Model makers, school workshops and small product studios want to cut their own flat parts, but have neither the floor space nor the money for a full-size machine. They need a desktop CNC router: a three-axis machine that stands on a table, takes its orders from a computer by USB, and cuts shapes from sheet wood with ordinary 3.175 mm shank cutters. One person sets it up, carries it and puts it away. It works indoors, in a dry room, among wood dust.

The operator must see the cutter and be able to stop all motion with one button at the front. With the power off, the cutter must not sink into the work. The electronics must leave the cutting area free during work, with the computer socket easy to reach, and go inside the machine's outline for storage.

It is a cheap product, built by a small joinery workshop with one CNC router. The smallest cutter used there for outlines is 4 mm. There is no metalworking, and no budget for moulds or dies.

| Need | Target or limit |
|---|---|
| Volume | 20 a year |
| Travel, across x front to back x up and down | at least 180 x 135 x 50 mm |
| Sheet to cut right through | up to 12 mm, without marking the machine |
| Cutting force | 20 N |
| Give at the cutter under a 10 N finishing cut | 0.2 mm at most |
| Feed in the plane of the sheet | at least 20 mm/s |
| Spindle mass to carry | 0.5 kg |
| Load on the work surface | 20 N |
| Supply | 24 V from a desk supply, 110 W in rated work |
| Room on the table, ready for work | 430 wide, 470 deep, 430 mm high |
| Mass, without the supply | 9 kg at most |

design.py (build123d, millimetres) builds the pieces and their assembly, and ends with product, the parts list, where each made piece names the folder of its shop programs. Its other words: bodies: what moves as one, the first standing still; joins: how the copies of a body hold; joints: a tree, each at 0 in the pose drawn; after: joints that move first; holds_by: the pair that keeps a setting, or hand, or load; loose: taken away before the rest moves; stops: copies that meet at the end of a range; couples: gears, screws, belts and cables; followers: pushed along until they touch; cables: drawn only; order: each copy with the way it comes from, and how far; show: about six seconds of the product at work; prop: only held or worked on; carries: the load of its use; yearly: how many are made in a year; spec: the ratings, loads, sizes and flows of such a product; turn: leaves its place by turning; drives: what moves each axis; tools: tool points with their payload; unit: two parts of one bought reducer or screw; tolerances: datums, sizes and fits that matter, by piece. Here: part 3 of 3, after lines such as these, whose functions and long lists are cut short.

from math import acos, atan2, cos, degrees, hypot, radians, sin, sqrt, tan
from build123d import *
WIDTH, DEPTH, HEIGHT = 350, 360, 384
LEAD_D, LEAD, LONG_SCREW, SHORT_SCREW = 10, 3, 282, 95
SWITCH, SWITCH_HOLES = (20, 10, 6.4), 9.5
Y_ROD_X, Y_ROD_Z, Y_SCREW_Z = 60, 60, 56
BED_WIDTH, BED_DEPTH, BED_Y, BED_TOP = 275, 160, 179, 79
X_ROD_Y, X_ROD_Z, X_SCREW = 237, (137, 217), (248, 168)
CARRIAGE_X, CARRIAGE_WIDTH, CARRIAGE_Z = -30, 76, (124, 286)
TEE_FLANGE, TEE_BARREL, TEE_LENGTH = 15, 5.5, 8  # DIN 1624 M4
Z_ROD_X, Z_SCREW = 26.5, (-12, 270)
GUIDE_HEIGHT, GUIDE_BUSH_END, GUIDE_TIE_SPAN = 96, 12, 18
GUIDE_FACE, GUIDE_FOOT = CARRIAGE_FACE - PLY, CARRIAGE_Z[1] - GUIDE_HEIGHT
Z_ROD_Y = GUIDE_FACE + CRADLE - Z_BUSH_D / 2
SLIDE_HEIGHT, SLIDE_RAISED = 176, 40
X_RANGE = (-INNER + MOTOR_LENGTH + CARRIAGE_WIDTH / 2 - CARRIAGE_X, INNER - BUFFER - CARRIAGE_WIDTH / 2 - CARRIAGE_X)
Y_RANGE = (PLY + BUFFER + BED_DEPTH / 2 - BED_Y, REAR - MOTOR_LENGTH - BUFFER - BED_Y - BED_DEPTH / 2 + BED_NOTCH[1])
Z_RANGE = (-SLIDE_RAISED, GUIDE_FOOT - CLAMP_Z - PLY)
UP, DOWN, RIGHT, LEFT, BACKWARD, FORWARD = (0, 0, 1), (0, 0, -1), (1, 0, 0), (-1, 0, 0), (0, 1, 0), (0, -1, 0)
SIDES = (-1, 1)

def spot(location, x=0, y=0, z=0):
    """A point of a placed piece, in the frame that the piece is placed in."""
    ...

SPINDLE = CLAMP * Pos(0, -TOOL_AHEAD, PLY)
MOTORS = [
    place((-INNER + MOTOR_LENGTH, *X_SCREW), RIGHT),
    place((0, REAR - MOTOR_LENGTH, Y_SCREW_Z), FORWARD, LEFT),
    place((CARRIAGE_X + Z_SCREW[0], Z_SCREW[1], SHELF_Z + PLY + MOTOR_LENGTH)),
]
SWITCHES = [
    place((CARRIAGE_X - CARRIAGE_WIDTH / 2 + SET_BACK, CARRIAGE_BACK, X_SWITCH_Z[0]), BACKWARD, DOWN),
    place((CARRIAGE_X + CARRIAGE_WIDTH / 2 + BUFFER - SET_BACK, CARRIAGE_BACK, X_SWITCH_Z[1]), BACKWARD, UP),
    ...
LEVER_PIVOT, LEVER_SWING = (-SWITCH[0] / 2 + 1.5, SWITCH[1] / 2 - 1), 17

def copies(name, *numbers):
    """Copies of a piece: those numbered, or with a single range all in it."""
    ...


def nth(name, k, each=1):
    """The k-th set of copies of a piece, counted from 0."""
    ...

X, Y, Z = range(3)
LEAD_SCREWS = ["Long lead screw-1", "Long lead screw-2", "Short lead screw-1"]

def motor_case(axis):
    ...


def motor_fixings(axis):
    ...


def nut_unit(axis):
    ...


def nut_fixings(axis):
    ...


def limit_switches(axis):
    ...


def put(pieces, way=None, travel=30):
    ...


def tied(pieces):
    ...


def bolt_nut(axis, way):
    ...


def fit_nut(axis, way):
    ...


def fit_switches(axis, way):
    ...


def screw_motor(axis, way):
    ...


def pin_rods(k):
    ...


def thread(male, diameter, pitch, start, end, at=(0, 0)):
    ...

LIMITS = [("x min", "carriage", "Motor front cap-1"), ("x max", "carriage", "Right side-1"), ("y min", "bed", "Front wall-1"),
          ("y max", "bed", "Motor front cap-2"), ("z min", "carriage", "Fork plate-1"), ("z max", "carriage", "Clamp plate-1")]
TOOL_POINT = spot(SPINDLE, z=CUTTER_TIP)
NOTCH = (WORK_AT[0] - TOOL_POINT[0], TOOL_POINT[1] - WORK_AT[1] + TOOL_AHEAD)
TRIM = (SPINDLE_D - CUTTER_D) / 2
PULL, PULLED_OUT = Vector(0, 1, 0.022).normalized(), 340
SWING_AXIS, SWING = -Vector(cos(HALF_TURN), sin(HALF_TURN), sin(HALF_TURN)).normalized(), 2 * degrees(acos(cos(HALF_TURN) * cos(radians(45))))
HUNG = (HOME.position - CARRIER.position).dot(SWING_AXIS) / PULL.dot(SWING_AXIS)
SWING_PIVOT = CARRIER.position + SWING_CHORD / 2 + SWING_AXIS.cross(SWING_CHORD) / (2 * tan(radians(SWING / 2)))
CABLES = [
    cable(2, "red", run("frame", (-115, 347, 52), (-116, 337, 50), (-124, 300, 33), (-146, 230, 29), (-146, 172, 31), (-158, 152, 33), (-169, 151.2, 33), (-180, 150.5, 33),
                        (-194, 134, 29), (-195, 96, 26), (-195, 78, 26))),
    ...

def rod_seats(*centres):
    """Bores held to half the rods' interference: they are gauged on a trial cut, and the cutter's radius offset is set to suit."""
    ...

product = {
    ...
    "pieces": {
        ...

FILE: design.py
        "Tee nut": {"bought": "pronged tee nut DIN 1624 M4 x 8", "material": "steel DC01", "finish": "zinc steel", "grams": 2,
                    "threads": [thread(False, 4, 0.7, -TEE_LENGTH, 1)]},
        "Clamp bolt": {"bought": "ISO4762 M4x60"},
        "Washer M3": {"bought": "large washer ISO 7093 M3", "material": "steel DC01", "finish": "zinc steel", "grams": 0.35},
        "Washer M4": {"bought": "ISO7089 M4"},
        "Lock nut M3": {"bought": "ISO10511 M3"},
        "Lock nut M4": {"bought": "ISO10511 M4"},
    },
    "bodies": {
        "frame": ["Floor-1"],
        "bed": ["Bed-1", "Y nut bracket-1", "Buffer-3", "Spoil board-1", "Workpiece-1", "Lead clip-2", "Clip screw-4",
                *nth("Bracket screw", 0, 2), *nth("Bushing", 0, 4), *nth("Bed tie", 0, 4), *nut_unit(Y), *nut_fixings(Y), *limit_switches(Y),
                *nth("Tee nut", 0, 4), *nth("Work bolt", 0, 2), *nth("Washer M4", 4, 2)],
        "controller": ["Controller carrier-1", "Arduino-1", "USB socket-1", "Shield-1", "Board post-1", "Blower-1", "Reed switch-1", "Lead tie-1",
                       *nth("Carrier screw", 0, 6), *nth("Arduino screw", 0, 4), *nth("Short spacer", 0, 4), *nth("Nut M3", 0, 4), *nth("Long spacer", 0, 4),
                       *nth("Blower post", 0, 2), *nth("Shield screw", 0, 6), *nth("Driver", 0, 3), *nth("Heat sink", 0, 3)],
        "carriage": ["Carriage plate-1", "Carriage block-1", "X nut bracket-1", "Motor shelf-1", "Shelf tie-1", "Guide plate-1",
                     *nth("Bracket screw", 1, 2), *nth("X bushing", 0, 4), *nth("Carriage tie", 0, 4), *nth("Z bushing", 0, 4), *nth("Guide tie", 0, 4),
                     *nut_unit(X), *nut_fixings(X), *limit_switches(X), *limit_switches(Z), *motor_case(Z), *motor_fixings(Z),
                     *nth("Guide bolt", 0, 4), *nth("Guide screw", 0, 2), *nth("Guide pin", 0, 2), *nth("Washer M4", 0, 4), *nth("Tee nut", 1, 4)],
        "slide": ["Fork plate-1", "Fork cap-1", "Clamp plate-1", "Spindle motor-1", "Clamp bolt-1", "Lock nut M4-1", *nth("Cap bolt", 0, 2), *nth("Barrel nut", 0, 2),
                  *nth("Z rod", 0, 2), *nth("Cross screw", 0, 4), *nth("Washer M4", 1, 4), *nut_unit(Z), *nut_fixings(Z)],
        "tool": ["Spindle rotor-1", "Collet-1", "Collet nut-1", "Cutter-1"],
        "x rotor": [LEAD_SCREWS[X]],
        "y rotor": [LEAD_SCREWS[Y]],
        "z rotor": [LEAD_SCREWS[Z]],
        **{f"{name} lever": nth("Switch lever", k) for k, (name, _, _) in enumerate(LIMITS)},
    },
    "joins": [
        *[["Floor-1", wall, "glue"] for wall in ("Left side-1", "Right side-1", "Front wall-1", "Back wall-1")],
        *[[dowel, wall, "glue"] for k, side in enumerate(("Left side-1", "Right side-1")) for dowel in nth("Dowel", k, 2) for wall in (side, "Front wall-1")],
        *[[shaft, wall, "press"] for shaft in nth("X rod", 0, 2) for wall in ("Left side-1", "Right side-1")],
        *[[shaft, wall, "press"] for shaft in nth("Y rod", 0, 2) for wall in ("Front wall-1", "Back wall-1")],
        *[[shaft, plate, "press"] for shaft in nth("Z rod", 0, 2) for plate in ("Fork plate-1", "Clamp plate-1")],
        *[[tie, held, "tie"] for ties, bushes, plate in (
            (nth("Bed tie", 0, 4), nth("Bushing", 0, 4), "Bed-1"),
            (nth("Carriage tie", 0, 4), nth("X bushing", 0, 4), "Carriage plate-1"),
            (nth("Guide tie", 0, 4), nth("Z bushing", 0, 4), "Guide plate-1")) for tie, bush in zip(ties, bushes) for held in (bush, plate)],
        ["Shelf tie-1", "Motor shelf-1", "tie"],
        ["Lead tie-1", "Controller carrier-1", "tie"],
        *[[nut, plate, "press"] for k, plate in enumerate(("Bed-1", "Carriage block-1")) for nut in nth("Tee nut", k, 4)],
        *[[pin, plate, "press"] for pin in nth("Guide pin", 0, 2) for plate in ("Carriage plate-1", "Guide plate-1")],
        ["Motor shelf-1", "Carriage plate-1", "glue"],
        ["Motor shelf-1", "X nut bracket-1", "glue"],
        ["Buffer-1", "Right side-1", "glue"],  # buffers, feet, post, heat sinks and reed switch are self-adhesive
        ["Buffer-2", "Front wall-1", "glue"],
        ["Buffer-3", "Bed-1", "glue"],
        *[[foot, side, "glue"] for k, side in enumerate(("Left side-1", "Right side-1")) for foot in nth("Foot", k, 2)],
        ["Board post-1", "Controller carrier-1", "glue"],
        ["Reed switch-1", "Controller carrier-1", "glue"],
        *[[sink, driver, "glue"] for sink, driver in zip(nth("Heat sink", 0, 3), nth("Driver", 0, 3))],
        ["Magnet-1", "Back wall-1", "glue"],
        *[[driver, "Shield-1", "solder"] for driver in nth("Driver", 0, 3)],
        ["USB socket-1", "Arduino-1", "solder"],
        ["Floor strip-1", "Floor-1", "rests"],
        ["Spindle motor-1", "Clamp plate-1", "clamp"],
        ["Cutter-1", "Collet-1", "press"],  # the nut's thread draws the collet tight on the shank, and frees it again
    ],
    "joints": [
        {"name": "x", "type": "slide", "on": "frame", "moves": "carriage", "at": [CARRIAGE_X, X_ROD_Y, X_ROD_Z[1]], "axis": RIGHT, "range": X_RANGE},
        {"name": "y", "type": "slide", "on": "frame", "moves": "bed", "at": [Y_ROD_X, BED_Y, Y_ROD_Z], "axis": BACKWARD, "range": Y_RANGE},
        {"name": "z", "type": "slide", "on": "carriage", "moves": "slide", "at": [CARRIAGE_X + Z_ROD_X, Z_ROD_Y, GUIDE_FOOT + GUIDE_HEIGHT / 2], "axis": UP,
         "range": Z_RANGE},
        {"name": "controller", "type": "turn-slide", "on": "frame", "moves": "controller", "at": tuple(SWING_PIVOT), "axis": tuple(PULL), "about": tuple(SWING_AXIS),
         "range": {"slide": (0, PULLED_OUT), "turn": (0, SWING)}, "after": {"controller.slide": PULLED_OUT}, "loose": True, "holds_by": "hand"},
        {"name": "spindle", "type": "hinge", "on": "slide", "moves": "tool", "at": spot(SPINDLE), "axis": DOWN},
        {"name": "x screw", "type": "hinge", "on": "frame", "moves": "x rotor", "at": spot(MOTORS[X]), "axis": RIGHT},
        {"name": "y screw", "type": "hinge", "on": "frame", "moves": "y rotor", "at": spot(MOTORS[Y]), "axis": BACKWARD},
        {"name": "z screw", "type": "hinge", "on": "carriage", "moves": "z rotor", "at": spot(MOTORS[Z]), "axis": UP},
        *[{"name": f"{name} switch", "type": "hinge", "on": body, "moves": f"{name} lever", "at": spot(location, *LEVER_PIVOT, SWITCH[2] / 2),
           "axis": tuple(round(v) for v in Plane(location).z_dir), "range": (-LEVER_SWING, 0)} for (name, body, _), location in zip(LIMITS, SWITCHES)],
    ],
    "couples": [{"follows": f"{name} screw", "drive": name, "ratio": -360 / LEAD, "between": [LEAD_SCREWS[axis], *nth("Lead nut", axis)], "unit": True}
                for axis, name in enumerate("xyz")],
    "stops": [
        {"joint": "x", "at": X_RANGE[0], "between": ["Carriage plate-1", "Motor front cap-1"]},
        {"joint": "x", "at": X_RANGE[1], "between": ["Carriage plate-1", "Buffer-1"]},
        {"joint": "y", "at": Y_RANGE[0], "between": ["Bed-1", "Buffer-2"]},
        {"joint": "y", "at": Y_RANGE[1], "between": ["Buffer-3", "Motor front cap-2"]},
        {"joint": "z", "at": Z_RANGE[0], "between": ["Fork plate-1", "Guide plate-1"]},
        {"joint": "z", "at": Z_RANGE[1], "between": ["Clamp plate-1", "Guide plate-1"]},
    ],
    "followers": [{"joint": f"{name} switch", "between": [*nth("Switch lever", k), met], "toward": 1} for k, (name, _, met) in enumerate(LIMITS)],
    # 0.15 N m at speed and 0.21 N m at a crawl, less 0.04 N m for the nut's preload, through a greased 3 mm lead at 40% efficiency
    "drives": [
        *[{"joint": name, "by": [*nth("Motor stator", axis), LEAD_SCREWS[axis]], "rated": 90, "peak": 130, "speed": speed}
          for axis, (name, speed) in enumerate((("x", 25), ("y", 25), ("z", 8)))],
        {"joint": "spindle", "by": ["Spindle motor-1", "Spindle rotor-1"], "rated": 0.035, "peak": 0.07, "speed": 72000},
    ],
    "tools": [{"on": "Cutter-1", "at": TOOL_POINT, "payload_kg": 0.5}],
    "carries": [{"on": ["Bed-1"], "newtons": 20}],
    "cables": CABLES,
    "tolerances": {
        "Left side": rod_seats(*[(X_ROD_Y, z) for z in X_ROD_Z]),
        "Right side": rod_seats(*[(-X_ROD_Y, z) for z in X_ROD_Z]),
        **{wall: rod_seats(*[(side * Y_ROD_X, Y_ROD_Z) for side in SIDES]) for wall in ("Front wall", "Back wall")},
    },
    # Lead screws are wound through their nuts by hand, not pushed
    "order": [
        put("Floor-1"), put("Left side-1", LEFT), put("Back wall-1", BACKWARD), put(nth("Frame screw", 0, 3), BACKWARD),
        put(["Stop switch-1", "Stop button-1"], LEFT), put(nth("Tapping screw", 1, 2), LEFT),
        put("Supply socket-1", BACKWARD), put("Socket nut-1", FORWARD),
        put("Fuse box-1", UP, 100), put(nth("Tapping screw", 0, 2), UP), put("Lead clip-1", UP), put("Clip screw-3", UP), put("Floor strip-1", UP, 400),
        {"group": "bed", "steps": [
            put("Bed-1"), put(nth("Tee nut", 0, 4), DOWN), put(nth("Bushing", 0, 4), DOWN), tied(nth("Bed tie", 0, 4)),
            {"group": "y bracket", "steps": [put("Y nut bracket-1"), *fit_nut(Y, BACKWARD)]},
            put("@y bracket", DOWN), put(nth("Bracket screw", 0, 2), UP), *fit_switches(Y, DOWN), put("Buffer-3", BACKWARD),
            put("Lead clip-2", DOWN), put("Clip screw-4", DOWN), put([*motor_case(Y), LEAD_SCREWS[Y]], BACKWARD, LONG_SCREW)]},
        put(nth("Y rod", 0, 2), FORWARD), put("@bed", FORWARD, DEPTH), *screw_motor(Y, BACKWARD),
        {"group": "carriage", "steps": [
            put("Carriage plate-1"), put(nth("Guide pin", 0, 2), FORWARD), put(nth("X bushing", 0, 4), BACKWARD), tied(nth("Carriage tie", 0, 4)), *fit_switches(X, BACKWARD),
            {"group": "z drive", "steps": [
                put("Motor shelf-1"), put([*motor_case(Z), LEAD_SCREWS[Z]], UP), *screw_motor(Z, DOWN),
                {"group": "x bracket", "steps": [put("X nut bracket-1"), *fit_nut(X, RIGHT)]}, put("@x bracket", DOWN)]},
            {"group": "block", "steps": [put("Carriage block-1"), put(nth("Tee nut", 1, 4), BACKWARD)]},
            put("@block", BACKWARD), put("@z drive", BACKWARD, 60), put(nth("Bracket screw", 1, 2), FORWARD), tied(["Shelf tie-1"]),
            {"group": "guide", "steps": [put("Guide plate-1"), put(nth("Z bushing", 0, 4), FORWARD), tied(nth("Guide tie", 0, 4))]},
            put("@guide", FORWARD), put(nth("Washer M4", 0, 4), FORWARD), put(nth("Guide bolt", 0, 4), FORWARD, 45),
            put(nth("Guide screw", 0, 2), FORWARD), *fit_switches(Z, FORWARD),
            {"group": "clamp", "steps": [put("Clamp plate-1"), put(nth("Z rod", 0, 2), UP), *pin_rods(0)]}, put("@clamp", DOWN, SLIDE_HEIGHT),
            put(nut_unit(Z), UP, 50), put("Fork plate-1", UP), *pin_rods(1), *bolt_nut(Z, DOWN),
            put([*motor_case(X), LEAD_SCREWS[X]], LEFT, LONG_SCREW)]},
        put(nth("X rod", 0, 2), RIGHT), put("@carriage", RIGHT, WIDTH), *screw_motor(X, LEFT),
        put("Right side-1", RIGHT), put(nth("Frame screw", 1, 3), BACKWARD), put("Buffer-1", LEFT),
        put(nth("Dowel", 0, 4), FORWARD), put("Front wall-1", FORWARD), put("Buffer-2", BACKWARD), put(nth("Foot", 0, 4), DOWN),
        {"group": "spindle", "steps": [put(["Spindle motor-1", "Spindle rotor-1", "Collet-1", "Collet nut-1"]), put("Cutter-1", DOWN)]},
        put("@spindle", UP, 240),
        put("Washer M4-5", RIGHT), put("Clamp bolt-1", RIGHT, 65), put("Washer M4-6", LEFT), put("Lock nut M4-1", LEFT),
        put(nth("Barrel nut", 0, 2), UP), put("Fork cap-1", FORWARD), put(nth("Washer M4", 3, 2), FORWARD), put(nth("Cap bolt", 0, 2), FORWARD, 45),
        put("Top panel-1", UP), put(copies("Frame screw", range(7, 11)), UP),
        put("Spoil board-1", UP), put("Workpiece-1", UP), put(nth("Washer M4", 4, 2), UP), put(nth("Work bolt", 0, 2), UP),
        put([*nth("Hanger screw", 0, 2), "Magnet-1", *nth("Loom clip", 0, 2)], BACKWARD), put(nth("Clip screw", 0, 2), BACKWARD),
        {"group": "controller", "steps": [
            put("Controller carrier-1"), put(nth("Carrier screw", 0, 6) + nth("Arduino screw", 0, 4), DOWN),
            put([*nth("Short spacer", 0, 4), *nth("Long spacer", 0, 4), *nth("Blower post", 0, 2), "Board post-1", "Reed switch-1"], UP),
            put(["Arduino-1", "USB socket-1"], UP), put(nth("Nut M3", 0, 4), UP),
            {"group": "shield", "steps": [put("Shield-1"), put(nth("Driver", 0, 3), UP), put(nth("Heat sink", 0, 3), UP)]},
            put("@shield", UP), put("Blower-1", UP), put(nth("Shield screw", 0, 6), UP), tied(["Lead tie-1"])]},
        put("@controller", tuple(PULL), PULLED_OUT),
    ],
    "show": [
        {"move": {"controller.slide": PULLED_OUT}, "seconds": 0.9},
        {"move": {"controller.turn": SWING}, "seconds": 0.6},
        {"move": {"controller.slide": HUNG}, "seconds": 0.3},
        {"move": {"x": NOTCH[0] - TRIM, "y": NOTCH[1] + 25, "z": Z_RANGE[1] - 4, "spindle": 720}, "seconds": 1.2},
        {"move": {"z": Z_RANGE[0] + 3, "spindle": 1440}, "seconds": 0.7},
        {"move": {"y": NOTCH[1] - 6, "spindle": 2160}, "seconds": 0.6},
        {"move": {"x": NOTCH[0], "y": NOTCH[1] - 12.5, "spindle": 2520}, "seconds": 0.3},
        {"move": {"x": NOTCH[0] + TRIM, "y": NOTCH[1] - 6, "spindle": 2880}, "seconds": 0.3},
        {"move": {"y": NOTCH[1] + 25, "spindle": 3600}, "seconds": 0.6},
        {"move": {"z": 0, "spindle": 4320}, "seconds": 0.5},
        {"move": {"x": X_RANGE[0] + 10, "y": Y_RANGE[0] + 10, "spindle": 5040}, "seconds": 1.3},
    ],
    "spec": {"grams": 7900, "volts": 24, "watts": 110, "loads": [{"on": "Cutter-1", "newtons": 20, "way": RIGHT, "at": TOOL_POINT}]},
}
